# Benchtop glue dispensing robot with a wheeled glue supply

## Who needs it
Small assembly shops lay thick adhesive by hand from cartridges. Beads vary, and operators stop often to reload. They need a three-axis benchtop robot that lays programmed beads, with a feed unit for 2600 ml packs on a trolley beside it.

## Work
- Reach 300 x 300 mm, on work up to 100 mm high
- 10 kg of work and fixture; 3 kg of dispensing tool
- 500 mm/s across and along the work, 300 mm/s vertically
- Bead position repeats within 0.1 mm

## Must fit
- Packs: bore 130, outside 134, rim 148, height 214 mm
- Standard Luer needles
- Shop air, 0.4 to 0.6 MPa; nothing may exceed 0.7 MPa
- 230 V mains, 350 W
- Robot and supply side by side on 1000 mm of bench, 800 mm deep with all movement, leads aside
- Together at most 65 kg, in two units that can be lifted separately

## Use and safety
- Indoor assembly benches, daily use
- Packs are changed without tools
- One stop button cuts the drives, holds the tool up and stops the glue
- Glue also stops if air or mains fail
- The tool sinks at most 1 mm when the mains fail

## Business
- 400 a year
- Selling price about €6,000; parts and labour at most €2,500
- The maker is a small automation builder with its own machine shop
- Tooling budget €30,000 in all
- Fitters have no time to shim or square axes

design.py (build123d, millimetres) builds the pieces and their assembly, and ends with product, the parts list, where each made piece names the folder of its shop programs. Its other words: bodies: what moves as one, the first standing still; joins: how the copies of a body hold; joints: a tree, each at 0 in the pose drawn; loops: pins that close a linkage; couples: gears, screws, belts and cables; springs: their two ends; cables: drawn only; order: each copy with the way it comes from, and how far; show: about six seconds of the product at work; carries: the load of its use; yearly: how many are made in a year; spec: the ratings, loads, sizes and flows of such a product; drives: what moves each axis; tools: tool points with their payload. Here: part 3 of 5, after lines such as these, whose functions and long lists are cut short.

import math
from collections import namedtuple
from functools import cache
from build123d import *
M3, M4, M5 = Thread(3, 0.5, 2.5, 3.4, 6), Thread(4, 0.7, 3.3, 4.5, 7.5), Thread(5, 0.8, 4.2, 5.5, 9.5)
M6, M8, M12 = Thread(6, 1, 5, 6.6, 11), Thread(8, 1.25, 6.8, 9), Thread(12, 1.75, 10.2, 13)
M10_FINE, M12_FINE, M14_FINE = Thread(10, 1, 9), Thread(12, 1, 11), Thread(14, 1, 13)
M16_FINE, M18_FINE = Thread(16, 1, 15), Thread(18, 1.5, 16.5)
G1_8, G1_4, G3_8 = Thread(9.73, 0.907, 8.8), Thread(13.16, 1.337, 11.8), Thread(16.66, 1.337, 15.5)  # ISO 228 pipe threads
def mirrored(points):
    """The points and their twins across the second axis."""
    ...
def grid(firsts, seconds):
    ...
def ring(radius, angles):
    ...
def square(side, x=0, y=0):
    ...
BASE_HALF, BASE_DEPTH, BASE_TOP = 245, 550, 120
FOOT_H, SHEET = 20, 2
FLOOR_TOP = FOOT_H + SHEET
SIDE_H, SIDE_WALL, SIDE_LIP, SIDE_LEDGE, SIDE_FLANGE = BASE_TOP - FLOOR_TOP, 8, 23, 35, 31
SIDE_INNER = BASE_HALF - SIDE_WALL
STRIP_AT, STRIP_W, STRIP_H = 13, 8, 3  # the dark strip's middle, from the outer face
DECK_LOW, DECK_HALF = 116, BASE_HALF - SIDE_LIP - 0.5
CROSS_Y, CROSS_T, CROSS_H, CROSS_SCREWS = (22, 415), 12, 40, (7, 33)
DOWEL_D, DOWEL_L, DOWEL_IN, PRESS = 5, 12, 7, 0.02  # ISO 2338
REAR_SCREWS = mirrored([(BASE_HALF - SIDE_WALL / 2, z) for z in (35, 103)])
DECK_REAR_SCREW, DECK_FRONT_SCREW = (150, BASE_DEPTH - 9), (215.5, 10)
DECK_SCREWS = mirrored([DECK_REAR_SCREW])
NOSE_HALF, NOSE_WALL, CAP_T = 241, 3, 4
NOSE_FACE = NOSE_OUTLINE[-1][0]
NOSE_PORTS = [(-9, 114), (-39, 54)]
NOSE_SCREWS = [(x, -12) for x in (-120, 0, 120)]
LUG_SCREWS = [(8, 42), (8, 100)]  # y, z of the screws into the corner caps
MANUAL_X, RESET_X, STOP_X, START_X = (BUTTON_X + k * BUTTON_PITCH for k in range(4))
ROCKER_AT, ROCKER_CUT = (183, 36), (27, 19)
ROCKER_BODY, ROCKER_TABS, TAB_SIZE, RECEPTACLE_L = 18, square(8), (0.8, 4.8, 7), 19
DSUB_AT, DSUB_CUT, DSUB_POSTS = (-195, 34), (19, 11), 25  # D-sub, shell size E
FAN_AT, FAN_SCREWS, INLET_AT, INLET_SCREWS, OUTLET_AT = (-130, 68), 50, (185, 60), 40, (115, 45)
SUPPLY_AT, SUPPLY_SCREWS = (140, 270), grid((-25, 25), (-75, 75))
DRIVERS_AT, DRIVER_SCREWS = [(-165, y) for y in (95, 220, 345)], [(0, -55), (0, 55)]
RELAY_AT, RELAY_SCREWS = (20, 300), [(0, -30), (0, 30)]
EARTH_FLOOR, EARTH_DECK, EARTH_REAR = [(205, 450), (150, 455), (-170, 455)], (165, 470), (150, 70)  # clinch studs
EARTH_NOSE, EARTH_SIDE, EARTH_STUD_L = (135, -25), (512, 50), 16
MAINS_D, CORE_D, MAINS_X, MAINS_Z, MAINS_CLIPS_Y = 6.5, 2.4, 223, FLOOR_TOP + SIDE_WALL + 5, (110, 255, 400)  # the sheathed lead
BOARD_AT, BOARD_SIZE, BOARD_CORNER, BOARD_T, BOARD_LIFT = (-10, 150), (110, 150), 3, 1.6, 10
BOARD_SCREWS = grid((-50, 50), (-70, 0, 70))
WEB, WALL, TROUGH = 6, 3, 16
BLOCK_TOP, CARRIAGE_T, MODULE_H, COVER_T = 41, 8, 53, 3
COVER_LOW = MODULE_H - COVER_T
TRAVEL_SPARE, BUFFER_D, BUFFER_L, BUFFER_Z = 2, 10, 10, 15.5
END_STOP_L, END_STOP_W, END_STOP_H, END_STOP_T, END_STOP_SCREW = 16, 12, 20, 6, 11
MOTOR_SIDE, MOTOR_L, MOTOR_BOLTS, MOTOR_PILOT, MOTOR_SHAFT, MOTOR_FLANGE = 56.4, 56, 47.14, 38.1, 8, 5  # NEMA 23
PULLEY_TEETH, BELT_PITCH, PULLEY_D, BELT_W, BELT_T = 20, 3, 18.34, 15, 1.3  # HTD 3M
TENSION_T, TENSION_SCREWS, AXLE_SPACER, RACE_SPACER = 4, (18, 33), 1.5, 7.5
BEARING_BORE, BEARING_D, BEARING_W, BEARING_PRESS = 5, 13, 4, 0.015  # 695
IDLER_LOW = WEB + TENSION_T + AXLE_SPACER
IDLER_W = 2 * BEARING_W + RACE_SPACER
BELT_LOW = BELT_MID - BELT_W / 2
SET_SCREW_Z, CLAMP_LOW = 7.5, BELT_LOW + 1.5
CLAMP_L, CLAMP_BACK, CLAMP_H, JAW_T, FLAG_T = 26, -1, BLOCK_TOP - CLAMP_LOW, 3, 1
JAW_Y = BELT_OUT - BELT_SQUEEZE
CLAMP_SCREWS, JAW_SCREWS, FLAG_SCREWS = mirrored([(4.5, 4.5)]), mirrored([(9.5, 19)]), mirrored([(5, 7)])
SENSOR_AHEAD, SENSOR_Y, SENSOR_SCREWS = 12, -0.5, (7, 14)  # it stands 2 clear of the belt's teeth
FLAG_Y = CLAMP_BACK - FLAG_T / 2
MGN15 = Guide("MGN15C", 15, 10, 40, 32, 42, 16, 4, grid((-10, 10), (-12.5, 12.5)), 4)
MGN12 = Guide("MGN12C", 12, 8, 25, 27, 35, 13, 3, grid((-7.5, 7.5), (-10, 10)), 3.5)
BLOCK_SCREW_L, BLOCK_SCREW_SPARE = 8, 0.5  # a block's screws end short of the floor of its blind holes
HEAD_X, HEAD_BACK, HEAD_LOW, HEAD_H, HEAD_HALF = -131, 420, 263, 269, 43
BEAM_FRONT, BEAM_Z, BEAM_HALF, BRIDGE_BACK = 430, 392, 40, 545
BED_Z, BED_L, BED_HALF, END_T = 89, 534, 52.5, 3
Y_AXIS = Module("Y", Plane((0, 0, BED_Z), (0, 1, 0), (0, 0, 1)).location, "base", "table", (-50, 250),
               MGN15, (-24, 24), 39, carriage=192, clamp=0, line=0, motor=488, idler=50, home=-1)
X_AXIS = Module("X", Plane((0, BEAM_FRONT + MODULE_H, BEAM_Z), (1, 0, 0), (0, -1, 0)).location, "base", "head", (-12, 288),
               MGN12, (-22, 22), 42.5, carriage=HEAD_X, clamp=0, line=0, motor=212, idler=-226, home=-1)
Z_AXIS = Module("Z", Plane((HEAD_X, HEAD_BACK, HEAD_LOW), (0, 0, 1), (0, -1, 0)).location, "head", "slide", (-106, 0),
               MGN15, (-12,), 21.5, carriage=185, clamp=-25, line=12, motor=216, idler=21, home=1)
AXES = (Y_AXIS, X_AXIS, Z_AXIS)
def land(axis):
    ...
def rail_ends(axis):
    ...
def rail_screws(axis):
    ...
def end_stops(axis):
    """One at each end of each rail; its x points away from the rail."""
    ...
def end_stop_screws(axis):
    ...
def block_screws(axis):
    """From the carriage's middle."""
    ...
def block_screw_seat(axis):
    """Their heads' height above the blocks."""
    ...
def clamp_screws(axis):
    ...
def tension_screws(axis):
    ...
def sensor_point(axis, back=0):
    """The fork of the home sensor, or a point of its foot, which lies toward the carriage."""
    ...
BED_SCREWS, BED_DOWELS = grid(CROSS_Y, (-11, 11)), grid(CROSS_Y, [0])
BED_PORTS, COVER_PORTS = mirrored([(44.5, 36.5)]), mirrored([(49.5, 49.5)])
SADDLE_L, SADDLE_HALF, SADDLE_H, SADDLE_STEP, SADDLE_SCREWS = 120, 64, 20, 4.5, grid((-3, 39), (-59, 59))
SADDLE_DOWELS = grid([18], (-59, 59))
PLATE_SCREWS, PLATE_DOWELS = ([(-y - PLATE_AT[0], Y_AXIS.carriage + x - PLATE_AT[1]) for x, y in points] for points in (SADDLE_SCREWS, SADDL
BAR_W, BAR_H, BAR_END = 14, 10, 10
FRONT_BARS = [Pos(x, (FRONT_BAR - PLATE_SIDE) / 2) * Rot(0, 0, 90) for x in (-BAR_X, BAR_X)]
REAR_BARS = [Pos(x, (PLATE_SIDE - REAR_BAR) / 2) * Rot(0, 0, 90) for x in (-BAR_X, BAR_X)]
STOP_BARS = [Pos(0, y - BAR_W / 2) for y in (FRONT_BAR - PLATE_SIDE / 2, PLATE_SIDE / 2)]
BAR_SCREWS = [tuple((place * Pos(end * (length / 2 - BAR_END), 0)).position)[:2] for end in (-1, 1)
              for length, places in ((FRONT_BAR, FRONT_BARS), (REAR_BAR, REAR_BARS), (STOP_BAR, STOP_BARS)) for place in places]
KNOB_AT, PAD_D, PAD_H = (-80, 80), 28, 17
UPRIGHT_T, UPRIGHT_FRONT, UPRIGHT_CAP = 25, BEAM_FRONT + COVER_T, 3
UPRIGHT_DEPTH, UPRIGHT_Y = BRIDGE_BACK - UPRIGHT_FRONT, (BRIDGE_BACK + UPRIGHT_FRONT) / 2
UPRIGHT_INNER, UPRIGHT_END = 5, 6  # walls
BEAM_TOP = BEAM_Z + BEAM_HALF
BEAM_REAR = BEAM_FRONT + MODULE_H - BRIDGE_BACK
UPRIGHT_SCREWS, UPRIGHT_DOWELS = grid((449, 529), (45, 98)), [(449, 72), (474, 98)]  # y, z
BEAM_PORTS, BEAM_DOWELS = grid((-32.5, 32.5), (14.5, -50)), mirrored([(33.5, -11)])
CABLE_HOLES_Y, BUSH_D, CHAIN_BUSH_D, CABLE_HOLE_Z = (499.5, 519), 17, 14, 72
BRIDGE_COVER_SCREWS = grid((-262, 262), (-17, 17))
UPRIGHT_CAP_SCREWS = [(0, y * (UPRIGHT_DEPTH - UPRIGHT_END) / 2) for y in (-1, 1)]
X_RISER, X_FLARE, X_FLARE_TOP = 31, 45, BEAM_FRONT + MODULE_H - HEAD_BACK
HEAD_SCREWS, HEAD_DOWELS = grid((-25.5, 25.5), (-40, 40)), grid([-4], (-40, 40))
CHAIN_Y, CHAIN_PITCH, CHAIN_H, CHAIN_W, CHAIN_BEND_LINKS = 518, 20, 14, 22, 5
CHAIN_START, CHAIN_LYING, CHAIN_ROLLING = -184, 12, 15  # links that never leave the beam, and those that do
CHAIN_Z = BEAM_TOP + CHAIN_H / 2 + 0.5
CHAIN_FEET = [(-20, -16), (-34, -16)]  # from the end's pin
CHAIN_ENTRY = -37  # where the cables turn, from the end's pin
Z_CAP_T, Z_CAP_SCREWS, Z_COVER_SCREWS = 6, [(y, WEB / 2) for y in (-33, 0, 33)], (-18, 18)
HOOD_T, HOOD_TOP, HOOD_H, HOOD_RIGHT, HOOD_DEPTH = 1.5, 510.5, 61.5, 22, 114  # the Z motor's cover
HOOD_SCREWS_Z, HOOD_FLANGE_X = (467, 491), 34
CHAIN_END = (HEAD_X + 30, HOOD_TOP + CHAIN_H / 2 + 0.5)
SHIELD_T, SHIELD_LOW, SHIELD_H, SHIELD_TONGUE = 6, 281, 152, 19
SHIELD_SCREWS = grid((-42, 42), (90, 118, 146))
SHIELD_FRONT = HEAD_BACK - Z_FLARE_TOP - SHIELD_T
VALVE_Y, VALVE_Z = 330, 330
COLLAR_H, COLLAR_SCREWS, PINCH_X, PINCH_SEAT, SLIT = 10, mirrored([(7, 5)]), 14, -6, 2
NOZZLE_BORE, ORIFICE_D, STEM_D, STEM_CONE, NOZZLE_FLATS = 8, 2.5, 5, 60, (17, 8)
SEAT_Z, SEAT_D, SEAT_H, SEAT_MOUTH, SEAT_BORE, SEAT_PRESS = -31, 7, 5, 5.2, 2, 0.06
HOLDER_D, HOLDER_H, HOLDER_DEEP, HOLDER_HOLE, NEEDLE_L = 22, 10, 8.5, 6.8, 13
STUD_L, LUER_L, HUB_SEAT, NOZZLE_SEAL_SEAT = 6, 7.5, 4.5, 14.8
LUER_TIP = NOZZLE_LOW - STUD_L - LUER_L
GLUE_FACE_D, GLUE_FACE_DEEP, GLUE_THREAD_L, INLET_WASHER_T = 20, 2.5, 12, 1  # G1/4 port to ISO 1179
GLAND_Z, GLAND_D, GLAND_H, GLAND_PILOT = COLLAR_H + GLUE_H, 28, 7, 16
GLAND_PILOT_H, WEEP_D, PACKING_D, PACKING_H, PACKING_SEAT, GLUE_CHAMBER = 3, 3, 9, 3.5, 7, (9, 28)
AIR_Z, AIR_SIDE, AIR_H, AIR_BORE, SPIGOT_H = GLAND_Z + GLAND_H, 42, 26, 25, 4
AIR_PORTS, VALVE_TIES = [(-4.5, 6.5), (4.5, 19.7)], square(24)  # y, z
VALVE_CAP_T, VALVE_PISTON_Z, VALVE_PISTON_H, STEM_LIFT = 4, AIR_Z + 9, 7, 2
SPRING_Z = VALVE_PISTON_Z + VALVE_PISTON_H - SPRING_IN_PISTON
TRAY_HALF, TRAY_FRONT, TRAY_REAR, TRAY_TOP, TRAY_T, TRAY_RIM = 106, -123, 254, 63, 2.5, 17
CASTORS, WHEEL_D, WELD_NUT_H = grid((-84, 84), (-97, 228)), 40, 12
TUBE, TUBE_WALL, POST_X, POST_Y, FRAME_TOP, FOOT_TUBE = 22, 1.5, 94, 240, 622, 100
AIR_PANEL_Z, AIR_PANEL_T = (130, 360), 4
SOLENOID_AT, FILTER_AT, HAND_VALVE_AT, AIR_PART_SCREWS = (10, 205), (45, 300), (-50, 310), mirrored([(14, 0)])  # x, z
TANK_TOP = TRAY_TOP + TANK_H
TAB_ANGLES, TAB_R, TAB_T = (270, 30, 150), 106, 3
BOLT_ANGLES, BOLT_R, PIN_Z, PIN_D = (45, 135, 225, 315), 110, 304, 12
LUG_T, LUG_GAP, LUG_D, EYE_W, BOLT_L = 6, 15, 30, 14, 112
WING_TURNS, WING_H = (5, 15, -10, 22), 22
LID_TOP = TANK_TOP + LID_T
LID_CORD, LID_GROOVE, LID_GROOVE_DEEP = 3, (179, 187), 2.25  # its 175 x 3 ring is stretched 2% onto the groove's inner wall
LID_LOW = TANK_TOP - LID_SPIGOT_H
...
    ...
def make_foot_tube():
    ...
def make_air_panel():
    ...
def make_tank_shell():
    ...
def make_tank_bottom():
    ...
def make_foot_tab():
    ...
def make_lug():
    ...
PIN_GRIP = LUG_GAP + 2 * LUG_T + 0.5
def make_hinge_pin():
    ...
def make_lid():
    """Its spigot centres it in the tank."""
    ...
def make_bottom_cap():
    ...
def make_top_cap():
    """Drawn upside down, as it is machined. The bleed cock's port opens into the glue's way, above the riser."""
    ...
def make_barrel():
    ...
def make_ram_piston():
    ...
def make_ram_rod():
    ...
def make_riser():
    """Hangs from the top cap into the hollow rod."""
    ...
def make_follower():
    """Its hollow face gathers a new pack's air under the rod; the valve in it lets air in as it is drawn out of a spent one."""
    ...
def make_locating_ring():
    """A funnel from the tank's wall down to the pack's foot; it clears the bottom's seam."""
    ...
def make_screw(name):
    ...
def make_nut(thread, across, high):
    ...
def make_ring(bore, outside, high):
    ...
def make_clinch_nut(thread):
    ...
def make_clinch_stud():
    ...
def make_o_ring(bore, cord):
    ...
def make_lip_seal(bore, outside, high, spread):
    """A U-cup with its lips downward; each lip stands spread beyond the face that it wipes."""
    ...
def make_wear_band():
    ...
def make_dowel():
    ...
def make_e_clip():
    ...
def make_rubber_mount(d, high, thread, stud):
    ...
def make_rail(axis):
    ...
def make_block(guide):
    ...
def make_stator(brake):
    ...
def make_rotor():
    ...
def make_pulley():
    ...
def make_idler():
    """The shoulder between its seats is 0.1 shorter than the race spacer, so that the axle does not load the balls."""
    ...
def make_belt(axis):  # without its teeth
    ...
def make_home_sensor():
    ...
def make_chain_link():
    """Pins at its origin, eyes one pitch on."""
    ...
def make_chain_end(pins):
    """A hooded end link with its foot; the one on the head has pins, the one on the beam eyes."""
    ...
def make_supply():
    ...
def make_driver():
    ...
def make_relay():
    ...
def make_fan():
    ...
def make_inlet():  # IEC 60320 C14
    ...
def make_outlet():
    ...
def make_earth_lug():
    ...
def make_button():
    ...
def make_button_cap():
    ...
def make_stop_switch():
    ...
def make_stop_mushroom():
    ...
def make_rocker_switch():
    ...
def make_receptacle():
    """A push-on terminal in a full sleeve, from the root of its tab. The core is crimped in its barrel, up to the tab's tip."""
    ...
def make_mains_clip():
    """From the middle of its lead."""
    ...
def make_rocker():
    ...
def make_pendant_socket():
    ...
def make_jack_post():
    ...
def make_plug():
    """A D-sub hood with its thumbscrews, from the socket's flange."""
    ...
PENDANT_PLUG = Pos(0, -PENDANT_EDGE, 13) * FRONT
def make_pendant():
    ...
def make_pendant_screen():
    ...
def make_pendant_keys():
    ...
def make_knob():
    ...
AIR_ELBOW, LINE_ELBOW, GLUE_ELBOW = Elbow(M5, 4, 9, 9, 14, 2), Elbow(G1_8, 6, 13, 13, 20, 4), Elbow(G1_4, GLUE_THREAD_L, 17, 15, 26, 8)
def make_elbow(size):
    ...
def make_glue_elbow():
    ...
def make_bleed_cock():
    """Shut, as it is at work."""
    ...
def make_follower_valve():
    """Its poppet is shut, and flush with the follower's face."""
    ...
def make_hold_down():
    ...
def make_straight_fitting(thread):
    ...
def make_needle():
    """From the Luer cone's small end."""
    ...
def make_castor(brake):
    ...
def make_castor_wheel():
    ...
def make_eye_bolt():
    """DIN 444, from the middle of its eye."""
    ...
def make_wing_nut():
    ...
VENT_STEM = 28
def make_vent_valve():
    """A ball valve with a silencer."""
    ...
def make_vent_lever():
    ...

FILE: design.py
def make_relief_valve():
    with BuildPart() as part:
        revolve(half_section((0, -7), (G1_8.d / 2, -7), (G1_8.d / 2, 0), (6, 0), (6, 20), (4.5, 21), (4.5, 24), (5.5, 24), (5.5, 33, 1), (1.5, 33), (1.5, 38), (0, 38)), Axis.Z)
        extrude(hexagon(13, 0), 20)
        with Locations((0, 0, 41)):
            Torus(3.5, 0.7, rotation=(90, 0, 0))
        rod(4, -7, 10, CUT)
    return part.part


COUPLING_H = 58


def make_hose_coupling():
    with BuildPart() as part:
        revolve(half_section((0, -8), (G3_8.d / 2, -8), (G3_8.d / 2, 0), (13, 0), (13, 12), (14.5, 13), (14.5, 27), (12, 28), (12, 38), (8, 45), (8, COUPLING_H, 1), (0, COUPLING_H)), Axis.Z)
        for across, z, high in ((27, 0, 10), (25, 30, 8), (17, 47, 9)):
            extrude(hexagon(across, z), high)
        rod(9, -8, COUPLING_H, CUT)
    return part.part


REGULATOR_MID = (-19.5, -8)  # x, z from its nipple's shoulder
REGULATOR_PORTS = {"inlet": spots("+y", 14, [REGULATOR_MID])[0], "tank": spots("-x", -34, [(0, REGULATOR_MID[1])])[0]}


def make_regulator():
    with BuildPart() as part:
        block(-34, -5, -14, 14, -23, 7)
        fillet(part.edges().filter_by(Axis.Y), 3)
        with Locations((-5, 0, 0)):
            Cylinder(6.5, 5, rotation=(0, 90, 0), align=UP)
            Cylinder(G1_8.d / 2, 11, rotation=(0, 90, 0), align=UP)
        drill(list(REGULATOR_PORTS.values()) + spots("+z", 7, [(REGULATOR_MID[0], 0)]), G1_8.d, 7)
    return part.part


def make_regulator_ring():
    with BuildPart() as part:
        revolve(half_section((0, 0), (16, 0), (16, 8, 1), (0, 8)), Axis.Z)
    return part.part


def make_regulator_knob():
    with BuildPart() as part:
        revolve(half_section((0, 8), (13, 8), (12, 20), (11, 20), (10.5, 38, 1), (8.5, 38), (8.5, 37), (0, 37)), Axis.Z)
        with Locations((0, 0, 22)), PolarLocations(11.3, 12):
            Cylinder(1.2, 16, align=UP, mode=CUT)
    return part.part


def make_gauge():
    with BuildPart() as part:
        revolve(half_section((0, -6), (G1_8.d / 2, -6), (G1_8.d / 2, 0), (6, 0), (6, 9), (16.5, 9, 1), (16.5, 26), (17, 26), (17, 30, 0.8), (15, 30), (15, 29), (0, 29)), Axis.Z)
    return part.part


def make_solenoid():
    with BuildPart() as part:
        block(-30, 30, -13, 13, 0, 18)
        with Locations((-6, 13, 9), (6, 13, 9)):
            Cylinder(4.5, 15, rotation=(-90, 0, 0), align=UP)
        block(-15, 6, -26, -13, 3, 15)
        counterbore(spots("+z", 18, AIR_PART_SCREWS), M4, 18, 2.5)
    return part.part


def make_solenoid_coil():
    with BuildPart() as part:
        extrude(rounded(22, 21, 2, Plane((-62, 0, 11.5), (0, 1, 0), (1, 0, 0))), 32)
    return part.part


def make_cable_bush(d, wall):
    """From under its flange; four barbed fingers spring out behind the wall."""
    r, tip = d / 2, -wall - 1.5
    with BuildPart() as part:
        revolve(half_section((r - 0.8, tip), (r - 0.2, tip), (r + 0.4, -wall), (r, -wall), (r, 0), (r + 1, 0), (r + 1, 1), (r - 0.8, 1, 0.5)), Axis.Z)
        with Locations((0, 0, tip)), PolarLocations(0, 2, 45, 180):
            Box(2 * d, 1.5, min(-tip, 7), align=UP, mode=CUT)
    return part.part


def panel_unit():
    block(-20, 20, -8, 48, 0, 3)
    block(-19, 19, 12, 48, 3, 39)
    drill(spots("+z", 3, AIR_PART_SCREWS), M4.clear, 3)


def make_air_filter():
    with BuildPart() as part:
        panel_unit()
        with Locations((0, 12, 21)):
            Cylinder(9, 40, rotation=(90, 0, 0), align=UP)
        with Locations((0, 48, 21)):
            Cylinder(16, 55, rotation=(-90, 0, 0), align=UP)
        with Locations((0, 30, 21)):
            Cylinder(6, 62, rotation=(0, 90, 0))
        with Locations((-25, 30, 21)):
            Cylinder(5, 16, rotation=(-90, 0, 0), align=UP)  # the outlet's branch
        with Locations((0, 30, 39)):
            Cylinder(17, 16, align=UP)
    return part.part


def make_hand_valve():
    with BuildPart() as part:
        panel_unit()
        with Locations((0, 30, 39)):
            Cylinder(12, 10, align=UP)
        block(-4, 4, 30, 85, 43, 49)
        with Locations((0, 40, 21)):
            Cylinder(6, 56, rotation=(0, 90, 0))
        with Locations((-5, 48, 12), (5, 48, 28)):
            Cylinder(5, 10, rotation=(-90, 0, 0), align=UP)
    return part.part


def make_pack():
    bore, outside = PACK_BORE / 2, PACK_BORE / 2 + PACK_WALL
    with BuildPart() as part:
        revolve(half_section((0, 0), (outside, 0, 1), (outside, PACK_H - 4), (PACK_RIM / 2, PACK_H - 4), (PACK_RIM / 2, PACK_H), (bore + 2.5, PACK_H), (bore, PACK_H - 4),
                             (bore, PACK_WALL), (0, PACK_WALL)), Axis.Z)
    return part.part


def make_hose_tie():
    """Drawn tight round the hose, with the air tube on its +x side."""
    with BuildSketch() as loop:
        Circle(HOSE_WRAP_D / 2 - 0.5)
        with Locations((HOSE_PAIR, 0)):
            Circle(AIR_TUBE_D / 2 - 0.2)
        make_hull()
    with BuildPart() as part:
        with BuildSketch():
            offset(loop.sketch, 1.2)
            add(loop.sketch, mode=CUT)
            field(-2.5, 2.5, HOSE_WRAP_D / 2, HOSE_WRAP_D / 2 + 4)  # its head
        extrude(amount=1.8, both=True)
    return part.part


def make_cable_tie():
    with BuildPart() as part:
        with BuildSketch():
            with Locations((-8, 0)):
                RectangleRounded(TUBE + 18.4, TUBE + 2.4, 4.2)
                RectangleRounded(TUBE + 16, TUBE, 3, mode=CUT)
            field(TUBE / 2 + 0.5, TUBE / 2 + 7, -7, 0)
        extrude(amount=5)
    return part.part


# ================================================================ the drag chain's curve
def chain_pins(headings):
    pins = [(CHAIN_START + CHAIN_LYING * CHAIN_PITCH, CHAIN_Z)]
    for x, z in ring(CHAIN_PITCH, headings):
        pins.append((pins[-1][0] + x, pins[-1][1] + z))
    return pins


def chain_headings(shift):
    """The heading of each rolling link when the head has moved by shift: flat, round the bend, and straight up to the head."""
    def headings(lying, turn):
        return [turn * min(max((k + 0.5 - lying) / CHAIN_BEND_LINKS, 0), 1) for k in range(CHAIN_ROLLING)]

    lying, turn = 1 + shift / (2 * CHAIN_PITCH), 175
    for _ in range(80):
        x, z = chain_pins(headings(lying, turn))[-1]
        lying += (CHAIN_END[0] + shift - x) / (3 * CHAIN_PITCH)
        turn -= math.degrees((CHAIN_END[1] - z) / (CHAIN_PITCH * (CHAIN_ROLLING - lying)))
    return headings(lying, turn)


def chain_bends(shift):
    headings = chain_headings(shift)
    return [b - a for a, b in zip([0] + headings, headings)]


HEADINGS = chain_headings(0)
PINS = chain_pins(HEADINGS)
LINKS = [Pos(CHAIN_START + k * CHAIN_PITCH, CHAIN_Y, CHAIN_Z) * FRONT for k in range(CHAIN_LYING)]
LINKS += [Pos(x, CHAIN_Y, z) * FRONT * Rot(0, 0, heading) for (x, z), heading in zip(PINS, HEADINGS)]
CHAIN_FIXED, CHAIN_MOVING = Pos(CHAIN_START, CHAIN_Y, CHAIN_Z), Pos(CHAIN_END[0], CHAIN_Y, CHAIN_END[1])


# ================================================================ places
def within(frame, places):
    return [frame * place for place in places]


def on_motor(axis):
    return axis.frame * Pos(axis.motor, axis.line, 0)


def on_idler(axis, z):
    return axis.frame * Pos(axis.idler, axis.line, z)


def on_carriage(axis):
    return axis.frame * Pos(axis.carriage, 0, BLOCK_TOP)


def on_clamp(axis):
    return axis.frame * Pos(axis.carriage + axis.clamp, axis.line, CLAMP_LOW)


def homeward(axis):
    return Rot(0, 0, 0 if axis.home > 0 else 180)


def rail_places(axis):
    return [axis.frame * Pos(sum(rail_ends(axis)) / 2, y, land(axis)) for y in axis.rails]


def block_places(axis):
    return [axis.frame * Pos(axis.carriage + x, y, land(axis)) for y in axis.rails for x in (-axis.blocks, axis.blocks)]


def both_sides(x, points):
    return spots("-x", -x, points) + spots("+x", x, points)


def on_hose(points, k):
    """At a point of a hose: z along it, x toward the inside of its arch."""
    before, here, after = map(Vector, points[k - 1:k + 2])
    heading = ((here - before).normalized() + (after - here).normalized()).normalized()
    inward = Vector(ARCH_MIDDLE) - here
    return Plane(here, inward - heading * inward.dot(heading), heading).location


FLIP = Rot(180, 0, 0)
END_STOPS = [axis.frame * stop for axis in AXES for stop in end_stops(axis)]
BUFFERS = [stop * spots("-x", 0, [(0, BUFFER_Z)])[0] for stop in END_STOPS]
BOARD = Pos(*BOARD_AT, FLOOR_TOP + BOARD_LIFT)
BUTTONS = [SLOPE * Pos(x, 0) for x in (MANUAL_X, RESET_X, START_X)]
STOP = SLOPE * Pos(STOP_X, 0)
ROCKER, SOCKET = (Pos(x, NOSE_FACE, z) * FRONT for x, z in (ROCKER_AT, DSUB_AT))
INLET, OUTLET = (Pos(x, BASE_DEPTH + SHEET, z) * REAR for x, z in (INLET_AT, OUTLET_AT))
FAN = Pos(FAN_AT[0], BASE_DEPTH, FAN_AT[1]) * FRONT

UPRIGHT_CAPS = [Pos(x, UPRIGHT_Y, BEAM_TOP - UPRIGHT_CAP) for x, _ in mirrored([(BASE_HALF + UPRIGHT_T / 2, 0)])]
X_COVER, BEAM_COVER = X_AXIS.frame * Pos(0, 0, COVER_LOW), X_AXIS.frame * Pos(0, 0, BEAM_REAR - HOOD_T)
SHIELD = Pos(HEAD_X, SHIELD_FRONT + SHIELD_T, SHIELD_LOW) * FRONT
GLUE_FACE = VALVE * Pos(0, 0, COLLAR_H) * GLUE_PORT
GLUE_INLET = GLUE_FACE * Pos(0, 0, INLET_WASHER_T) * Rot(0, 0, 90)
VALVE_AIR = [VALVE * Pos(0, 0, AIR_Z) * port * Rot(0, 0, -90) for port in spots("-x", -AIR_SIDE / 2, AIR_PORTS)]
VALVE_TOP = AIR_Z + AIR_H + VALVE_CAP_T
CASTOR_TOPS = [FEED * Pos(x, y, TRAY_TOP - TRAY_T - WELD_NUT_H) for x, y in CASTORS]  # front and rear by turns
CASTOR_WHEELS = [FEED * Pos(x, y + 6, WHEEL_D / 2) * Rot(0, 90, 0) for x, y in CASTORS]
SOLENOID = FEED * Pos(SOLENOID_AT[0], POST_Y - AIR_PANEL_T / 2, SOLENOID_AT[1]) * FRONT
FILTER, HAND_VALVE = (FEED * Pos(x, POST_Y + AIR_PANEL_T / 2, z) * REAR for x, z in (FILTER_AT, HAND_VALVE_AT))
VENT = FEED * Pos(*VENT_AT, LID_TOP) * Rot(0, 0, VENT_TURN)
TANK_AIR = FEED * Pos(*TANK_AIR_AT, LID_TOP)
REGULATOR = RAM * Pos(-RAM_SIDE / 2, 0, TOP_CAP_Z + CAP_PORT_Z)
REGULATOR_FRONT = REGULATOR * Pos(REGULATOR_MID[0], -14, REGULATOR_MID[1]) * FRONT
COUPLING = RAM * Pos(0, 0, TOP_CAP_Z + TOP_CAP_H)
LIFT_ELBOW, BLEED_ELBOW = (RAM * spots("+y", RAM_SIDE / 2, [(0, z)])[0] * Rot(0, 0, -90) for z in (BARREL_Z - CAP_PORT_Z, TOP_CAP_Z + CAP_PORT_Z))
TANK_ELBOW, SUPPLY_ELBOW = REGULATOR * REGULATOR_PORTS["tank"] * Rot(0, 0, 90), REGULATOR * REGULATOR_PORTS["inlet"] * Rot(0, 0, -90)
TIE_Z, ARCH_MIDDLE = 487, (320, 225, 780)
HOSE_RISE = [tuple((COUPLING * Pos(0, 0, COUPLING_H)).position), (370, 203, 792), (354, 208, 835)]
HOSE_ARCH = [(333, 222, 866), (303, 240, 884), (272, 265, 881), (249, 295, 844), (235, 325, 782), (233, 355, 705), (243, 402, 602), (265, 446, TIE_Z), (266, 398, 410)]
ALONG_HOSE = [on_hose(HOSE_RISE + HOSE_ARCH, k) for k in range(1, 10)]
HOSE_TIES = [ALONG_HOSE[k] * Pos(0, 0, along) for k, along in ((0, 0), (2, 5), (4, 0), (5, 0), (6, -12), (7, 0))]

# Each set of dowels: its body, the copies that it is pressed into, and its places. They set the axes square to each other
SIDES = ["Left side-1"] * 2 + ["Right side-1"] * 2
DOWELS = {
    "uprights": ("base", SIDES, both_sides(SIDE_INNER + 0.5, UPRIGHT_DOWELS)),
    "cross members": ("base", SIDES, both_sides(SIDE_INNER - DOWEL_L / 2, CROSS_DOWELS)),
    "bed": ("base", ["Cross member-1", "Cross member-2"], within(Y_AXIS.frame, spots("+z", -DOWEL_IN, BED_DOWELS))),
    "beam": ("base", ["Beam-1"] * 4, within(X_AXIS.frame, both_sides(SIDE_INNER + 0.5, BEAM_DOWELS))),
    "Z housing": ("head", ["X carriage-1"] * 2, within(on_carriage(X_AXIS), spots("+z", X_FLARE_TOP - BLOCK_TOP - DOWEL_IN, HEAD_DOWELS))),
    "fixture plate": ("table", ["Saddle-1"] * 2, within(on_carriage(Y_AXIS), spots("+z", SADDLE_H - DOWEL_L / 2, SADDLE_DOWELS))),
}

# Each earth stud: its sheet, its place on that sheet's outer face, the sheet's thickness, and where the lug of each lead points. All are inside
Earth = namedtuple("Earth", "sheet place thickness lugs")
EARTHS = {
    "inlet": Earth("Floor plate-1", Pos(*EARTH_FLOOR[0], FOOT_H), SHEET, {"inlet": 0}),
    "right floor": Earth("Floor plate-1", Pos(*EARTH_FLOOR[1], FOOT_H), SHEET, {"supply": 180, "nose": -90, "rear panel": 0, "deck": 90, "side": -45}),
    "left floor": Earth("Floor plate-1", Pos(*EARTH_FLOOR[2], FOOT_H), SHEET, {"deck": 90, "side": 180}),
    "nose": Earth("Nose-1", Pos(*EARTH_NOSE, FLOOR_TOP), NOSE_WALL, {"floor": -90}),
    "rear panel": Earth("Rear panel-1", Pos(EARTH_REAR[0], BASE_DEPTH + SHEET, EARTH_REAR[1]) * FRONT, SHEET, {"floor": 180}),
    "left deck": Earth("Deck-1", Pos(-EARTH_DECK[0], EARTH_DECK[1], DECK_LOW + SHEET) * FLIP, SHEET, {"floor": 0}),
    "right deck": Earth("Deck-2", Pos(*EARTH_DECK, DECK_LOW + SHEET) * FLIP, SHEET, {"floor": 0}),
    "left side": Earth("Left side-1", spots("+x", -BASE_HALF, [EARTH_SIDE])[0], SIDE_WALL, {"floor": 90}),
    "right side": Earth("Right side-1", spots("-x", BASE_HALF, [EARTH_SIDE])[0], SIDE_WALL, {"floor": 90}),
}


def on_stud(earth, lugs_below):
    return earth.place * Pos(0, 0, earth.thickness + 0.5 + 0.8 * lugs_below)


EARTH_LUGS = {(stud, lead): on_stud(earth, k) * Rot(0, 0, turn) for stud, earth in EARTHS.items() for k, (lead, turn) in enumerate(earth.lugs.items())}

# Each set of screws: its standard size, the body that it is on, and its places.
FIXINGS = {
    "floor": ("ISO7380 M4x8", "base", spots("-z", FOOT_H, FLOOR_SCREWS)),
    "nose floor": ("ISO7380 M4x8", "base", spots("-z", FOOT_H, NOSE_SCREWS)),
    "supply": ("ISO7380 M4x6", "base", spots("-z", FOOT_H, shifted(SUPPLY_SCREWS, SUPPLY_AT))),
    "electrics": ("ISO7380 M4x8", "base", spots("+z", FLOOR_TOP + 3, ELECTRICS_SCREWS)),
    "board": ("ISO7380 M3x6", "base", within(BOARD, spots("+z", BOARD_T, BOARD_SCREWS))),
    "cross members": ("ISO4762 M5x16", "base", both_sides(BASE_HALF - 5, grid(CROSS_Y, [CROSS_LOW + z for z in CROSS_SCREWS]))),
    "corner lugs": ("ISO4762 M4x10", "base", both_sides(BASE_HALF - 4, LUG_SCREWS)),
    "corner caps": ("ISO7380 M4x12", "base", both_sides(BASE_HALF, NOSE_PORTS)),
    "rear panel": ("ISO7380 M4x8", "base", spots("+y", BASE_DEPTH + SHEET, REAR_SCREWS)),
    "fan": ("ISO7380 M4x12", "base", spots("+y", BASE_DEPTH + SHEET, square(FAN_SCREWS, *FAN_AT))),
    "inlet": ("ISO7380 M3x8", "base", within(INLET, spots("+z", 3, mirrored([(INLET_SCREWS / 2, 0)])))),
    "deck": ("ISO7380 M4x8", "base", spots("+z", DECK_LOW + SHEET, DECK_SCREWS + mirrored([DECK_FRONT_SCREW]))),
    "bed": ("ISO4762 M5x16", "base", within(Y_AXIS.frame, spots("+z", WEB, BED_SCREWS))),
    "bed ends": ("ISO7380 M3x10", "base", within(Y_AXIS.frame, spots("-x", 0, BED_PORTS) + spots("+x", BED_L, BED_PORTS))),
    "Y cover": ("ISO7380 M3x10", "base", within(Y_AXIS.frame, spots("-x", 0, COVER_PORTS) + spots("+x", BED_L, COVER_PORTS))),
    "fixture plate": ("ISO4762 M5x12", "table", within(PLATE, spots("+z", -5.2, PLATE_SCREWS))),
    "bars": ("ISO4762 M4x12", "table", within(PLATE, spots("+z", BAR_H - 4.5, BAR_SCREWS))),
    "uprights": ("ISO4762 M6x12", "base", both_sides(BASE_HALF + UPRIGHT_INNER, UPRIGHT_SCREWS)),
    "beam": ("ISO4762 M4x20", "base", within(X_AXIS.frame, both_sides(BASE_HALF + UPRIGHT_INNER, BEAM_PORTS))),
    "upright caps": ("ISO7380 M3x8", "base", [cap * p for cap in UPRIGHT_CAPS for p in spots("+z", UPRIGHT_CAP, UPRIGHT_CAP_SCREWS)]),
    "X cover": ("ISO7380 M3x8", "base", within(X_COVER, spots("+z", COVER_T, BRIDGE_COVER_SCREWS))),
    "beam cover": ("ISO7380 M3x6", "base", within(BEAM_COVER, spots("-z", 0, BRIDGE_COVER_SCREWS))),
    "chain on beam": ("ISO7380 M3x6", "base", within(CHAIN_FIXED, spots("+z", 1.5 - CHAIN_H / 2, CHAIN_FEET))),
    "chain on head": ("ISO7380 M3x6", "head", within(CHAIN_MOVING, spots("+z", 1.5 - CHAIN_H / 2, CHAIN_FEET))),
    "Z housing": ("ISO4762 M4x12", "head", within(Z_AXIS.frame, spots("+z", WEB, HOUSING_SCREWS))),
    "Z caps": ("ISO7380 M3x12", "head", within(Z_AXIS.frame, spots("-x", 0, Z_CAP_SCREWS) + spots("+x", HEAD_H, Z_CAP_SCREWS))),
    "Z cover": ("ISO7380 M3x8", "head", within(Z_AXIS.frame, spots("+z", MODULE_H, grid((Z_CAP_T / 2, HEAD_H - Z_CAP_T / 2), Z_COVER_SCREWS)))),
    "hood": ("ISO7380 M3x6", "head", spots("-x", HEAD_X - HEAD_HALF - HOOD_T, grid([HEAD_BACK - WEB / 2], HOOD_SCREWS_Z))
             + spots("+y", HEAD_BACK + HOOD_T, grid([HEAD_X + HOOD_FLANGE_X], HOOD_SCREWS_Z))),
    "valve plate": ("ISO7380 M3x12", "slide", within(SHIELD, spots("+z", SHIELD_T, SHIELD_SCREWS))),
    "valve clamp": ("ISO4762 M4x12", "slide", within(VALVE, spots("+y", SHIELD_FRONT + SHIELD_T - VALVE_Y, COLLAR_SCREWS))),
    "pinch": ("ISO4762 M3x12", "slide", within(VALVE, spots("-y", PINCH_SEAT, [(PINCH_X, COLLAR_H / 2)]))),
    "valve ties": ("ISO4762 M3x45", "slide", within(VALVE, spots("+z", VALVE_TOP, VALVE_TIES))),
    "stroke": ("ISO4026 M6x20", "slide", within(VALVE, spots("+z", VALVE_PISTON_Z + VALVE_PISTON_H + STEM_LIFT + 20))),
    "tank": ("ISO4762 M6x12", "base", within(FEED, spots("+z", TRAY_TOP + TAB_T, TAB_SCREWS))),
    "solenoid": ("ISO4762 M4x20", "base", within(SOLENOID, spots("+z", 15.5, AIR_PART_SCREWS))),
    "air units": ("ISO7380 M4x8", "base", [unit * p for unit in (FILTER, HAND_VALVE) for p in spots("+z", 3, AIR_PART_SCREWS)]),
    "bottom cap": ("ISO4762 M6x55", "base", within(RAM, spots("-z", LID_LOW - 1.5, RAM_TIES))),
    "top cap": ("ISO4762 M6x30", "base", within(RAM, spots("+z", TOP_CAP_Z + TOP_CAP_H - 7, RAM_TIES))),
}
for axis in AXES:
    FIXINGS |= {
        f"{axis.name} rails": (f"ISO4762 M3x{axis.guide.height}", axis.body, within(axis.frame, spots("+z", land(axis) + axis.guide.height - 4.5, rail_screws(axis)))),
        f"{axis.name} stops": ("ISO4762 M5x12", axis.body, within(axis.frame, spots("+z", land(axis) + END_STOP_T, end_stop_screws(axis)))),
        f"{axis.name} blocks": (f"ISO4762 M3x{BLOCK_SCREW_L}", axis.carrier, within(on_carriage(axis), spots("+z", block_screw_seat(axis), block_screws(axis)))),
        f"{axis.name} clamp": ("ISO4762 M4x10", axis.carrier, within(on_carriage(axis), spots("+z", CARRIAGE_T - 4.5, clamp_screws(axis)))),
        f"{axis.name} jaw": ("ISO7380 M3x8", axis.carrier, within(on_clamp(axis), spots("+y", JAW_Y + JAW_T, JAW_SCREWS))),
        f"{axis.name} flag": ("ISO7380 M3x6", axis.carrier, within(on_clamp(axis), spots("-y", CLAMP_BACK - FLAG_T, FLAG_SCREWS))),
        f"{axis.name} motor": ("ISO4762 M4x12", axis.body, within(on_motor(axis), spots("-z", -MOTOR_FLANGE, square(MOTOR_BOLTS)))),
        f"{axis.name} pulley": ("ISO4026 M4x4", f"{axis.name} rotor", within(on_motor(axis), spots("+y", MOTOR_SHAFT / 2 + 3.5, [(0, SET_SCREW_Z)]))),
        f"{axis.name} tension": ("ISO7380 M4x10", axis.body, within(axis.frame, spots("+z", WEB + TENSION_T, tension_screws(axis)))),
        f"{axis.name} axle": ("ISO4762 M5x25", axis.body, [on_idler(axis, IDLER_LOW + IDLER_W + AXLE_SPACER)]),
        f"{axis.name} sensor": ("ISO7380 M3x8", axis.body, within(axis.frame, spots("+z", WEB + 3, [sensor_point(axis, x) for x in SENSOR_SCREWS]))),
    }
SCREW_KINDS = {"ISO4762": "Cap screw", "ISO7380": "Button screw", "ISO4026": "Set screw"}


def screws(size):
    return [place * make_screw(size) for its_size, _, places in FIXINGS.values() if its_size == size for place in places]


if __name__ == "__main__":
    def copies(piece, places):
        return [place * piece for place in places]

    bearings = [on_idler(a, z) for a in AXES for z in (IDLER_LOW, IDLER_LOW + IDLER_W - BEARING_W)]
    assembly = Compound(children=[
        Pos(0, 0, FOOT_H) * make_floor_plate(),  # Floor plate-1
        Pos(-BASE_HALF, 0, FLOOR_TOP) * make_left_side(),  # Left side-1
        Pos(BASE_HALF, 0, FLOOR_TOP) * make_right_side(),  # Right side-1
        *copies(make_slot_strip(), [Pos(x, 0, BASE_TOP - STRIP_H) for x in (STRIP_AT - BASE_HALF, BASE_HALF - STRIP_AT)]),  # Slot strip
        *copies(make_cross_member(), [Pos(0, y, CROSS_LOW) for y in CROSS_Y]),  # Cross member
        *copies(make_deck(), [Pos(0, 0, DECK_LOW + SHEET) * Rot(0, 180, 0), Pos(0, 0, DECK_LOW)]),  # Deck
        Pos(0, BASE_DEPTH, 0) * make_rear_panel(),  # Rear panel-1
        Pos(0, 0, 0) * make_nose(),  # Nose-1
        Pos(-NOSE_HALF, 0, 0) * make_left_corner_cap(),  # Left corner cap-1
        Pos(NOSE_HALF, 0, 0) * make_right_corner_cap(),  # Right corner cap-1
        *copies(make_rubber_mount(32, FOOT_H, M8, 10), spots("-z", FOOT_H, FEET)),  # Foot
        BOARD * make_motion_board(),  # Motion board-1
        *copies(make_ring(M3.d, 4.2, SHEET + BOARD_LIFT), spots("+z", FOOT_H, shifted(BOARD_SCREWS, BOARD_AT))),  # Standoff
        Pos(*SUPPLY_AT, FLOOR_TOP) * make_supply(),  # Power supply-1
        *copies(make_driver(), spots("+z", FLOOR_TOP, DRIVERS_AT)),  # Stepper driver
        Pos(*RELAY_AT, FLOOR_TOP) * make_relay(),  # Stop relay-1
        *copies(make_clinch_nut(M4), spots("-z", FOOT_H, ELECTRICS_SCREWS) + spots("-z", DECK_LOW - SHEET, DECK_SCREWS) + spots("+z", FLOOR_TOP + NOSE_WALL, NOSE_SCREWS)),  # Clinch nut M4
        *copies(make_clinch_nut(M3), spots("-y", BASE_DEPTH, INLET_EARS) + spots("-z", HOOD_TOP - HOOD_T, shifted(CHAIN_FEET, (CHAIN_END[0], CHAIN_Y)))),  # Clinch nut M3
        *copies(make_clinch_stud(), [e.place for e in EARTHS.values()]),  # Earth stud
        *copies(make_ring(4.3, 8, 0.5), [e.place * Pos(0, 0, e.thickness) for e in EARTHS.values()]),  # Toothed washer
        *copies(make_earth_lug(), EARTH_LUGS.values()),  # Earth lug
        *copies(make_nut(M4, 7, 3.2), [on_stud(e, len(e.lugs)) for e in EARTHS.values()]),  # Earth nut
        *copies(make_cable_bush(BUSH_D, SIDE_WALL + UPRIGHT_INNER), spots("+x", -SIDE_INNER, grid(CABLE_HOLES_Y, [CABLE_HOLE_Z]))),  # Long bush
        *copies(make_cable_bush(BUSH_D, UPRIGHT_INNER), spots("+x", -BASE_HALF, grid(CABLE_HOLES_Y, [BEAM_Z]))),  # Short bush
        spots("-z", BEAM_TOP - WALL, [(CHAIN_START + CHAIN_ENTRY, CHAIN_Y)])[0] * make_cable_bush(CHAIN_BUSH_D, WALL),  # Beam bush-1
        spots("-z", HOOD_TOP - HOOD_T, [(CHAIN_END[0] + CHAIN_ENTRY, CHAIN_Y)])[0] * make_cable_bush(CHAIN_BUSH_D, HOOD_T),  # Hood bush-1
        FAN * make_fan(),  # Fan-1
        INLET * make_inlet(),  # Mains inlet-1
        OUTLET * make_outlet(),  # Valve connector-1
        OUTLET * Pos(0, 0, -SHEET) * FLIP * make_nut(M12_FINE, 15, 3),  # Connector nut-1
        *copies(make_button(), BUTTONS),  # Button
        *copies(make_button_cap(), BUTTONS),  # Button cap
        STOP * make_stop_switch(),  # Stop switch-1
        STOP * make_stop_mushroom(),  # Stop mushroom-1
        *copies(make_nut(M16_FINE, 19, 3), [p * Pos(0, 0, -NOSE_WALL) * FLIP for p in BUTTONS + [STOP]]),  # Panel nut
        ROCKER * make_rocker_switch(),  # Mains switch-1
        ROCKER * make_rocker(),  # Rocker-1
        *copies(make_receptacle(), within(ROCKER, spots("+z", -ROCKER_BODY, ROCKER_TABS))),  # Receptacle
        *copies(make_mains_clip(), [Pos(MAINS_X, y, MAINS_Z) for y in MAINS_CLIPS_Y]),  # Mains clip
        SOCKET * make_pendant_socket(),  # Pendant socket-1
        *copies(make_jack_post(), within(SOCKET, spots("+z", 1, mirrored([(DSUB_POSTS / 2, 0)])))),  # Jack post
        *copies(make_plug(), [SOCKET, PENDANT * PENDANT_PLUG]),  # Pendant plug
        PENDANT * make_pendant(),  # Pendant-1
        PENDANT * make_pendant_screen(),  # Pendant screen-1
        PENDANT * make_pendant_keys(),  # Pendant keypad-1

        Y_AXIS.frame * make_y_bed(),  # Y bed-1
        *copies(make_y_end_plate(), [Y_AXIS.frame * Pos(x, 0) for x in (0, BED_L - END_T)]),  # Y end plate
        Y_AXIS.frame * Pos(0, 0, COVER_LOW) * make_y_cover(),  # Y cover-1
        on_carriage(Y_AXIS) * make_saddle(),  # Saddle-1
        PLATE * make_fixture_plate(),  # Fixture plate-1
        *copies(make_front_bar(), within(PLATE, FRONT_BARS)),  # Front bar
        *copies(make_rear_bar(), within(PLATE, REAR_BARS)),  # Rear bar
        *copies(make_stop_bar(), within(PLATE, STOP_BARS)),  # Stop bar
        PLATE * Pos(*KNOB_AT) * make_clamp_pad(),  # Clamp pad-1
        PLATE * Pos(*KNOB_AT, PAD_H) * make_knob(),  # Knob-1

        Pos(-BASE_HALF, UPRIGHT_Y, 0) * make_left_upright(),  # Left upright-1
        Pos(BASE_HALF, UPRIGHT_Y, 0) * make_right_upright(),  # Right upright-1
        *copies(make_dowel(), [place for _, _, places in DOWELS.values() for place in places]),  # Dowel
        *copies(make_upright_cap(), UPRIGHT_CAPS),  # Upright cap
        X_AXIS.frame * make_beam(),  # Beam-1
        X_COVER * make_x_cover(),  # X cover-1
        BEAM_COVER * make_beam_cover(),  # Beam cover-1
        on_carriage(X_AXIS) * make_x_carriage(),  # X carriage-1
        CHAIN_FIXED * make_chain_end(pins=False),  # Chain fixed end-1
        *copies(make_chain_link(), LINKS),  # Chain link
        CHAIN_MOVING * make_chain_end(pins=True),  # Chain moving end-1

        Z_AXIS.frame * make_z_housing(),  # Z housing-1
        *copies(make_z_end_cap(), [Z_AXIS.frame * Pos(x, 0) for x in (0, HEAD_H - Z_CAP_T)]),  # Z end cap
        Z_AXIS.frame * Pos(0, 0, COVER_LOW) * make_z_cover(),  # Z cover-1
        on_carriage(Z_AXIS) * make_z_slide(),  # Z slide-1
        Pos(HEAD_X, HEAD_BACK, HOOD_TOP) * make_motor_hood(),  # Motor hood-1

        *copies(make_rail(Y_AXIS), rail_places(Y_AXIS)),  # Y rail
        *copies(make_rail(X_AXIS), rail_places(X_AXIS)),  # X rail
        *copies(make_rail(Z_AXIS), rail_places(Z_AXIS)),  # Z rail
        *copies(make_block(MGN15), block_places(Y_AXIS)),  # Y block
        *copies(make_block(MGN12), block_places(X_AXIS)),  # X block
        *copies(make_block(MGN15), block_places(Z_AXIS)),  # Z block
        *copies(make_end_stop(), END_STOPS),  # End stop
        *copies(make_rubber_mount(BUFFER_D, BUFFER_L, M4, 5), BUFFERS),  # Buffer
        *copies(make_stator(brake=False), [on_motor(Y_AXIS), on_motor(X_AXIS)]),  # Motor
        *copies(make_rotor(), [on_motor(Y_AXIS), on_motor(X_AXIS)]),  # Motor rotor
        on_motor(Z_AXIS) * make_stator(brake=True),  # Brake motor-1
        on_motor(Z_AXIS) * make_rotor(),  # Brake motor rotor-1
        *copies(make_pulley(), map(on_motor, AXES)),  # Pulley
        on_idler(Y_AXIS, BELT_LOW) * make_belt(Y_AXIS),  # Y belt-1
        on_idler(X_AXIS, BELT_LOW) * make_belt(X_AXIS),  # X belt-1
        on_idler(Z_AXIS, BELT_LOW) * make_belt(Z_AXIS),  # Z belt-1
        *copies(make_tension_plate(), [on_idler(a, WEB) for a in AXES]),  # Tension plate
        *copies(make_idler(), [on_idler(a, IDLER_LOW) for a in AXES]),  # Idler
        *copies(make_ring(BEARING_BORE, 7.6, BEARING_W), bearings),  # Bearing inner ring
        *copies(make_ring(7.7, BEARING_D, BEARING_W), bearings),  # Bearing outer ring
        *copies(make_axle_spacer(), [on_idler(a, z) for a in AXES for z in (IDLER_LOW - AXLE_SPACER, IDLER_LOW + IDLER_W)]),  # Axle spacer
        *copies(make_race_spacer(), [on_idler(a, IDLER_LOW + BEARING_W) for a in AXES]),  # Race spacer
        *copies(make_belt_clamp(), map(on_clamp, AXES)),  # Belt clamp
        *copies(make_clamp_jaw(), [on_clamp(a) * Pos(0, JAW_Y + JAW_T) * FRONT for a in AXES]),  # Clamp jaw
        *copies(make_home_flag(), [on_clamp(a) * Pos(0, FLAG_Y, FLAG_SCREWS[0][1]) * FRONT * homeward(a) for a in AXES]),  # Home flag
        *copies(make_home_sensor(), [a.frame * Pos(*sensor_point(a), WEB) * homeward(a) * Rot(0, 0, 180) for a in AXES]),  # Home sensor

        SHIELD * make_valve_plate(),  # Valve plate-1
        VALVE * make_valve_clamp(),  # Valve clamp-1
        VALVE * make_nozzle(),  # Nozzle-1
        VALVE * Pos(0, 0, SEAT_Z) * make_valve_seat(),  # Valve seat-1
        VALVE * Pos(0, 0, LUER_TIP + HUB_SEAT + HOLDER_DEEP) * make_needle_holder(),  # Needle holder-1
        VALVE * Pos(0, 0, LUER_TIP) * make_needle(),  # Needle-1
        VALVE * Pos(0, 0, COLLAR_H + 1) * make_o_ring(12, 1.5),  # Nozzle seal-1
        VALVE * Pos(0, 0, COLLAR_H) * make_glue_body(),  # Glue body-1

        VALVE * Pos(0, 0, GLAND_Z - GLAND_PILOT_H - PACKING_H - 0.2) * make_lip_seal(STEM_D, PACKING_D, PACKING_H, (0.2, 0.2)),  # Stem packing-1
        VALVE * Pos(0, 0, GLAND_Z) * make_gland(),  # Gland-1
        VALVE * Pos(0, 0, AIR_Z) * make_air_body(),  # Air body-1
        VALVE * Pos(0, 0, AIR_Z + AIR_H) * make_valve_cap(),  # Valve cap-1
        VALVE * Pos(0, 0, VALVE_PISTON_Z) * make_valve_piston(),  # Valve piston-1
        VALVE * Pos(0, 0, STEM_TIP) * make_stem(),  # Stem-1
        VALVE * Pos(0, 0, SPRING_Z) * make_valve_spring(),  # Valve spring-1
        VALVE * Pos(0, 0, VALVE_TOP) * make_nut(M6, 10, 6),  # Stroke nut-1
        *copies(make_o_ring(22.5, 1.5), [VALVE * Pos(0, 0, z) for z in (AIR_Z + 1.8, VALVE_PISTON_Z + 3.5)]),  # Valve seal
        VALVE * Pos(0, 0, AIR_Z + AIR_H - 1.8) * make_o_ring(24.5, 1.5),  # Valve cap seal-1
        VALVE * Pos(0, 0, GLAND_Z + GLAND_H + 1) * make_o_ring(STEM_D, 1.5),  # Stem seal-1
        *copies(make_elbow(AIR_ELBOW), VALVE_AIR),  # Air elbow
        GLUE_FACE * make_ring(13.5, 18, INLET_WASHER_T),  # Inlet washer-1
        GLUE_INLET * make_glue_elbow(),  # Glue elbow-1

        FEED * Pos(0, 0, TRAY_TOP) * make_trolley_deck(),  # Trolley deck-1
        *copies(make_post(), [FEED * Pos(side * POST_X, POST_Y, TRAY_TOP) * Rot(0, 0, 90 + 90 * side) for side in (-1, 1)]),  # Post
        FEED * Pos(-POST_X - TUBE / 2, POST_Y, FRAME_TOP - TUBE / 2) * Rot(0, 90, 0) * make_crossbar(),  # Crossbar-1
        *copies(make_foot_tube(), [FEED * Pos(x, POST_Y - TUBE / 2, TRAY_TOP + TUBE / 2) * FRONT for x in (-POST_X, POST_X)]),  # Foot tube
        FEED * Pos(0, POST_Y, 0) * make_air_panel(),  # Air panel-1
        *copies(make_nut(M8, 13, WELD_NUT_H), CASTOR_TOPS),  # Weld nut
        *copies(make_nut(M6, 11, 5), within(FEED, spots("-z", TRAY_TOP - TRAY_T, TAB_SCREWS))),  # Tank nut
        *copies(make_castor(brake=True), CASTOR_TOPS[::2]),  # Braked castor
        *copies(make_castor_wheel(), CASTOR_WHEELS[::2]),  # Braked castor wheel
        *copies(make_castor(brake=False), CASTOR_TOPS[1::2]),  # Castor
        *copies(make_castor_wheel(), CASTOR_WHEELS[1::2]),  # Castor wheel
        SOLENOID * make_solenoid(),  # Solenoid valve-1
        SOLENOID * make_solenoid_coil(),  # Solenoid coil-1
        FILTER * make_air_filter(),  # Air filter-1
        HAND_VALVE * make_hand_valve(),  # Hand valve-1
        FEED * Pos(-POST_X, POST_Y, TIE_Z) * make_cable_tie(),  # Cable tie-1
        *copies(make_hose_tie(), HOSE_TIES),  # Hose tie
        FEED * Pos(0, 0, TRAY_TOP) * make_tank_shell(),  # Tank shell-1
        FEED * Pos(0, 0, TRAY_TOP) * make_tank_bottom(),  # Tank bottom-1
        *copies(make_foot_tab(), [FEED * Rot(0, 0, angle) * Pos(TAB_R, 0, TRAY_TOP) for angle in TAB_ANGLES]),  # Foot tab
        *copies(make_lug(), [swing * Pos(0, y, 0) * FRONT for swing in SWINGS for y in (-LUG_GAP / 2, LUG_GAP / 2 + LUG_T)]),  # Lug
        *copies(make_eye_bolt(), SWINGS),  # Swing bolt
        *copies(make_hinge_pin(), [swing * Pos(0, -LUG_GAP / 2 - LUG_T, 0) * REAR for swing in SWINGS]),  # Hinge pin
        *copies(make_e_clip(), [swing * Pos(0, PIN_GRIP - LUG_GAP / 2 - LUG_T, 0) * REAR for swing in SWINGS]),  # E clip
        *copies(make_wing_nut(), [FEED * Pos(*at, LID_TOP) * Rot(0, 0, turn) for at, turn in zip(ring(BOLT_R, BOLT_ANGLES), WING_TURNS)]),  # Wing nut
        FEED * Pos(0, 0, PACK_Z) * make_locating_ring(),  # Locating ring-1
        FEED * Pos(0, 0, PACK_Z) * make_pack(),  # Adhesive pack-1
        FEED * Pos(0, 0, TANK_TOP) * make_lid(),  # Lid-1
        FEED * Pos(0, 0, TANK_TOP + LID_GROOVE_DEEP / 2) * make_o_ring(LID_GROOVE[0] - 0.4, LID_CORD),  # Lid seal-1
        *copies(make_hold_down(), within(FEED, spots("+z", LID_LOW, ring(HOLD_R, HOLD_ANGLES)))),  # Hold-down
        VENT * make_vent_valve(),  # Vent valve-1
        VENT * Pos(0, 0, VENT_STEM) * make_vent_lever(),  # Vent lever-1
        FEED * Pos(*RELIEF_AT, LID_TOP) * make_relief_valve(),  # Relief valve-1
        TANK_AIR * make_straight_fitting(G1_4),  # Tank fitting-1
        RAM * Pos(0, 0, BARREL_Z) * make_bottom_cap(),  # Bottom cap-1
        RAM * Pos(0, 0, BARREL_Z + CAP_SPIGOT - BUSH_L) * make_ring(ROD_D + 0.05, BUSH_OUTSIDE + 0.04, BUSH_L),  # Rod bush-1
        RAM * Pos(0, 0, BARREL_Z) * make_barrel(),  # Barrel-1
        RAM * Pos(0, 0, TOP_CAP_Z) * FLIP * make_top_cap(),  # Top cap-1
        RAM * Pos(0, 0, TOP_CAP_Z + 7) * make_riser(),  # Riser-1
        RAM * Pos(0, 0, RAM_PISTON_Z) * make_ram_piston(),  # Ram piston-1
        RAM * Pos(0, 0, RAM_PISTON_Z + BAND_Z[0] + 0.1) * make_wear_band(),  # Wear band-1
        RAM * Pos(0, 0, FOLLOWER_Z + FOLLOWER_H) * make_ram_rod(),  # Ram rod-1
        RAM * Pos(0, 0, FOLLOWER_Z) * make_follower(),  # Follower-1
        *copies(make_o_ring(CAP_GROOVE - 3, 1.5), [RAM * Pos(0, 0, z) for z in (BARREL_Z - 0.35, TOP_CAP_Z + 0.35)]),  # Barrel seal
        RAM * Pos(0, 0, LID_TOP + 0.35) * make_o_ring(28.5, 1.5),  # Cap seal-1
        RAM * Pos(0, 0, LID_TOP + 1.6) * make_o_ring(ROD_D, 2.5),  # Rod seal-1
        RAM * Pos(0, 0, RAM_PISTON_Z + 12.5) * make_o_ring(35, 3),  # Piston seal-1
        RAM * Pos(0, 0, RAM_PISTON_Z + 20.5) * make_o_ring(RISER_D, 1.5),  # Riser seal-1
        RAM * Pos(0, 0, FOLLOWER_Z + WIPER_Z[0] + 0.25) * make_lip_seal(WIPER_BORE, PACK_BORE, WIPER_Z[1] - WIPER_Z[0] - 0.5, (0.3, 0.8)),  # Follower seal-1
        RAM * Pos(*FOLLOWER_VENT, FOLLOWER_Z + FOLLOWER_T) * make_follower_valve(),  # Follower valve-1
        *copies(make_ring(6.2, 11, 1.5), within(RAM, spots("-z", LID_LOW, RAM_TIES))),  # Sealing washer
        COUPLING * make_hose_coupling(),  # Hose coupling-1
        REGULATOR * make_regulator(),  # Regulator-1
        REGULATOR_FRONT * make_regulator_ring(),  # Regulator ring-1
        REGULATOR_FRONT * make_regulator_knob(),  # Regulator knob-1
        REGULATOR * Pos(REGULATOR_MID[0], 0, 7) * make_gauge(),  # Gauge-1
        *copies(make_elbow(LINE_ELBOW), [LIFT_ELBOW, TANK_ELBOW, SUPPLY_ELBOW]),  # Line elbow
        BLEED_ELBOW * make_bleed_cock(),  # Bleed cock-1

        *screws("ISO4762 M3x8"),  # Cap screw M3x8
        *screws("ISO4762 M3x10"),  # Cap screw M3x10
        *screws("ISO4762 M3x12"),  # Cap screw M3x12
        *screws("ISO4762 M3x45"),  # Cap screw M3x45
        *screws("ISO4762 M4x10"),  # Cap screw M4x10
        *screws("ISO4762 M4x12"),  # Cap screw M4x12
        *screws("ISO4762 M4x20"),  # Cap screw M4x20
        *screws("ISO4762 M5x12"),  # Cap screw M5x12
        *screws("ISO4762 M5x16"),  # Cap screw M5x16
        *screws("ISO4762 M5x25"),  # Cap screw M5x25
        *screws("ISO4762 M6x12"),  # Cap screw M6x12
        *screws("ISO4762 M6x30"),  # Cap screw M6x30
        *screws("ISO4762 M6x55"),  # Cap screw M6x55
        *screws("ISO7380 M3x6"),  # Button screw M3x6
        *screws("ISO7380 M3x8"),  # Button screw M3x8
        *screws("ISO7380 M3x10"),  # Button screw M3x10
        *screws("ISO7380 M3x12"),  # Button screw M3x12
        *screws("ISO7380 M4x6"),  # Button screw M4x6
        *screws("ISO7380 M4x8"),  # Button screw M4x8
        *screws("ISO7380 M4x10"),  # Button screw M4x10
        *screws("ISO7380 M4x12"),  # Button screw M4x12
        *screws("ISO4026 M4x4"),  # Set screw M4x4
        *screws("ISO4026 M6x20"),  # Set screw M6x20
    ])


# ================================================================ product
YEARLY = 400
SILVER, GOLD, WHITE = "anodised aluminium", "#d8a426 anodised aluminium", "#eceee9 paint"
EXTRUDED, PLATE_ALU, SHEET_ALU = "aluminium 6063-T6", "aluminium 6061-T6", "aluminium 5052-H32"
MILD, DRAWN, FREE_CUTTING, STAINLESS = "mild steel S235", "steel DC01", "free-cutting steel 11SMnPb30", "stainless steel 303"


def made(material, finish, *names, **more):
    return {name: {"folder": name.lower().replace(" ", "_"), "material": material, "finish": finish, **more} for name in names}


def bought(name, material, finish, **more):
    return {"bought": name, "material": material, "finish": finish, **more}


def thread(size, male, start, end):
    return {"male": male, "d": size.d, "pitch": size.pitch, "from": list(start), "to": list(end)}


def male(size, z0, z1):
    return thread(size, True, (0, 0, z0), (0, 0, z1))


def female(size, z0, z1):
    return thread(size, False, (0, 0, z0), (0, 0, z1))


def tapped(size, places, depth):
    return [thread(size, False, place.position, (place * Pos(0, 0, -depth)).position) for place in places]


def numbered(name, *numbers):
    return [f"{name}-{n}" for n in numbers]


def every(name, count):
    return numbered(name, *range(1, count + 1))


def screw_name(size):
    return SCREW_KINDS[size.split()[0]] + " " + size.split()[1]


def fixing(key):
    """The copies of one set of screws."""
    size, _, places = FIXINGS[key]
    before = sum(len(FIXINGS[other][2]) for other in list(FIXINGS)[:list(FIXINGS).index(key)] if FIXINGS[other][0] == size)
    return numbered(screw_name(size), *range(before + 1, before + len(places) + 1))


def dowels(key):
    before = sum(len(DOWELS[other][2]) for other in list(DOWELS)[:list(DOWELS).index(key)])
    return numbered("Dowel", *range(before + 1, before + len(DOWELS[key][2]) + 1))


def stop_numbers(axis):
    before = sum(2 * len(other.rails) for other in AXES[:AXES.index(axis)])
    return range(before + 1, before + 2 * len(axis.rails) + 1)


def way(frame, direction=(0, 0, 1)):
    return [round(v, 4) for v in (frame * Pos(*direction)).position - frame.position]


def at(frame, x=0, y=0, z=0):
    return tuple((frame * Pos(x, y, z)).position)


def guide_name(axis):
    start, end = rail_ends(axis)
    return f"linear guide {axis.guide.name}, rail {end - start:.0f} long with two blocks"


def belt_name(axis):
    return f"timing belt HTD 3M, {BELT_W} wide, steel cord, {2 * (axis.motor - axis.idler) + PULLEY_TEETH * BELT_PITCH} long"


STEPPER = "stepper motor NEMA 23, 56 long, 3 A, 1.2 N m"
BRAKED = STEPPER + ", with 24 V 1.3 N m power-off brake"
CHAIN = "drag chain 11 x 15, pitch 20, R32, with end links"
TEACH = "teach pendant with display and 32 keys, RS-232, 5 V"
BUTTON, MUSHROOM = "push button 16 mm, metal, 24 V 2 A", "emergency stop switch 16 mm, 2 NC, 24 V 3 A"
MAINS_SWITCH, CASTOR = "rocker switch, two poles, 250 V 16 A", "twin-wheel castor 40, stem M8 x 10"
BRAKED_CASTOR = CASTOR + ", with brake"
SOLENOID_VALVE = "solenoid valve 5/2 with fittings, coil 24 V 3 W"
BALL_VALVE, REGULATING = "ball valve G1/4 with silencer", "manifold air regulator G1/8, rear inlet, 0.05 to 0.7 MPa, relieving"
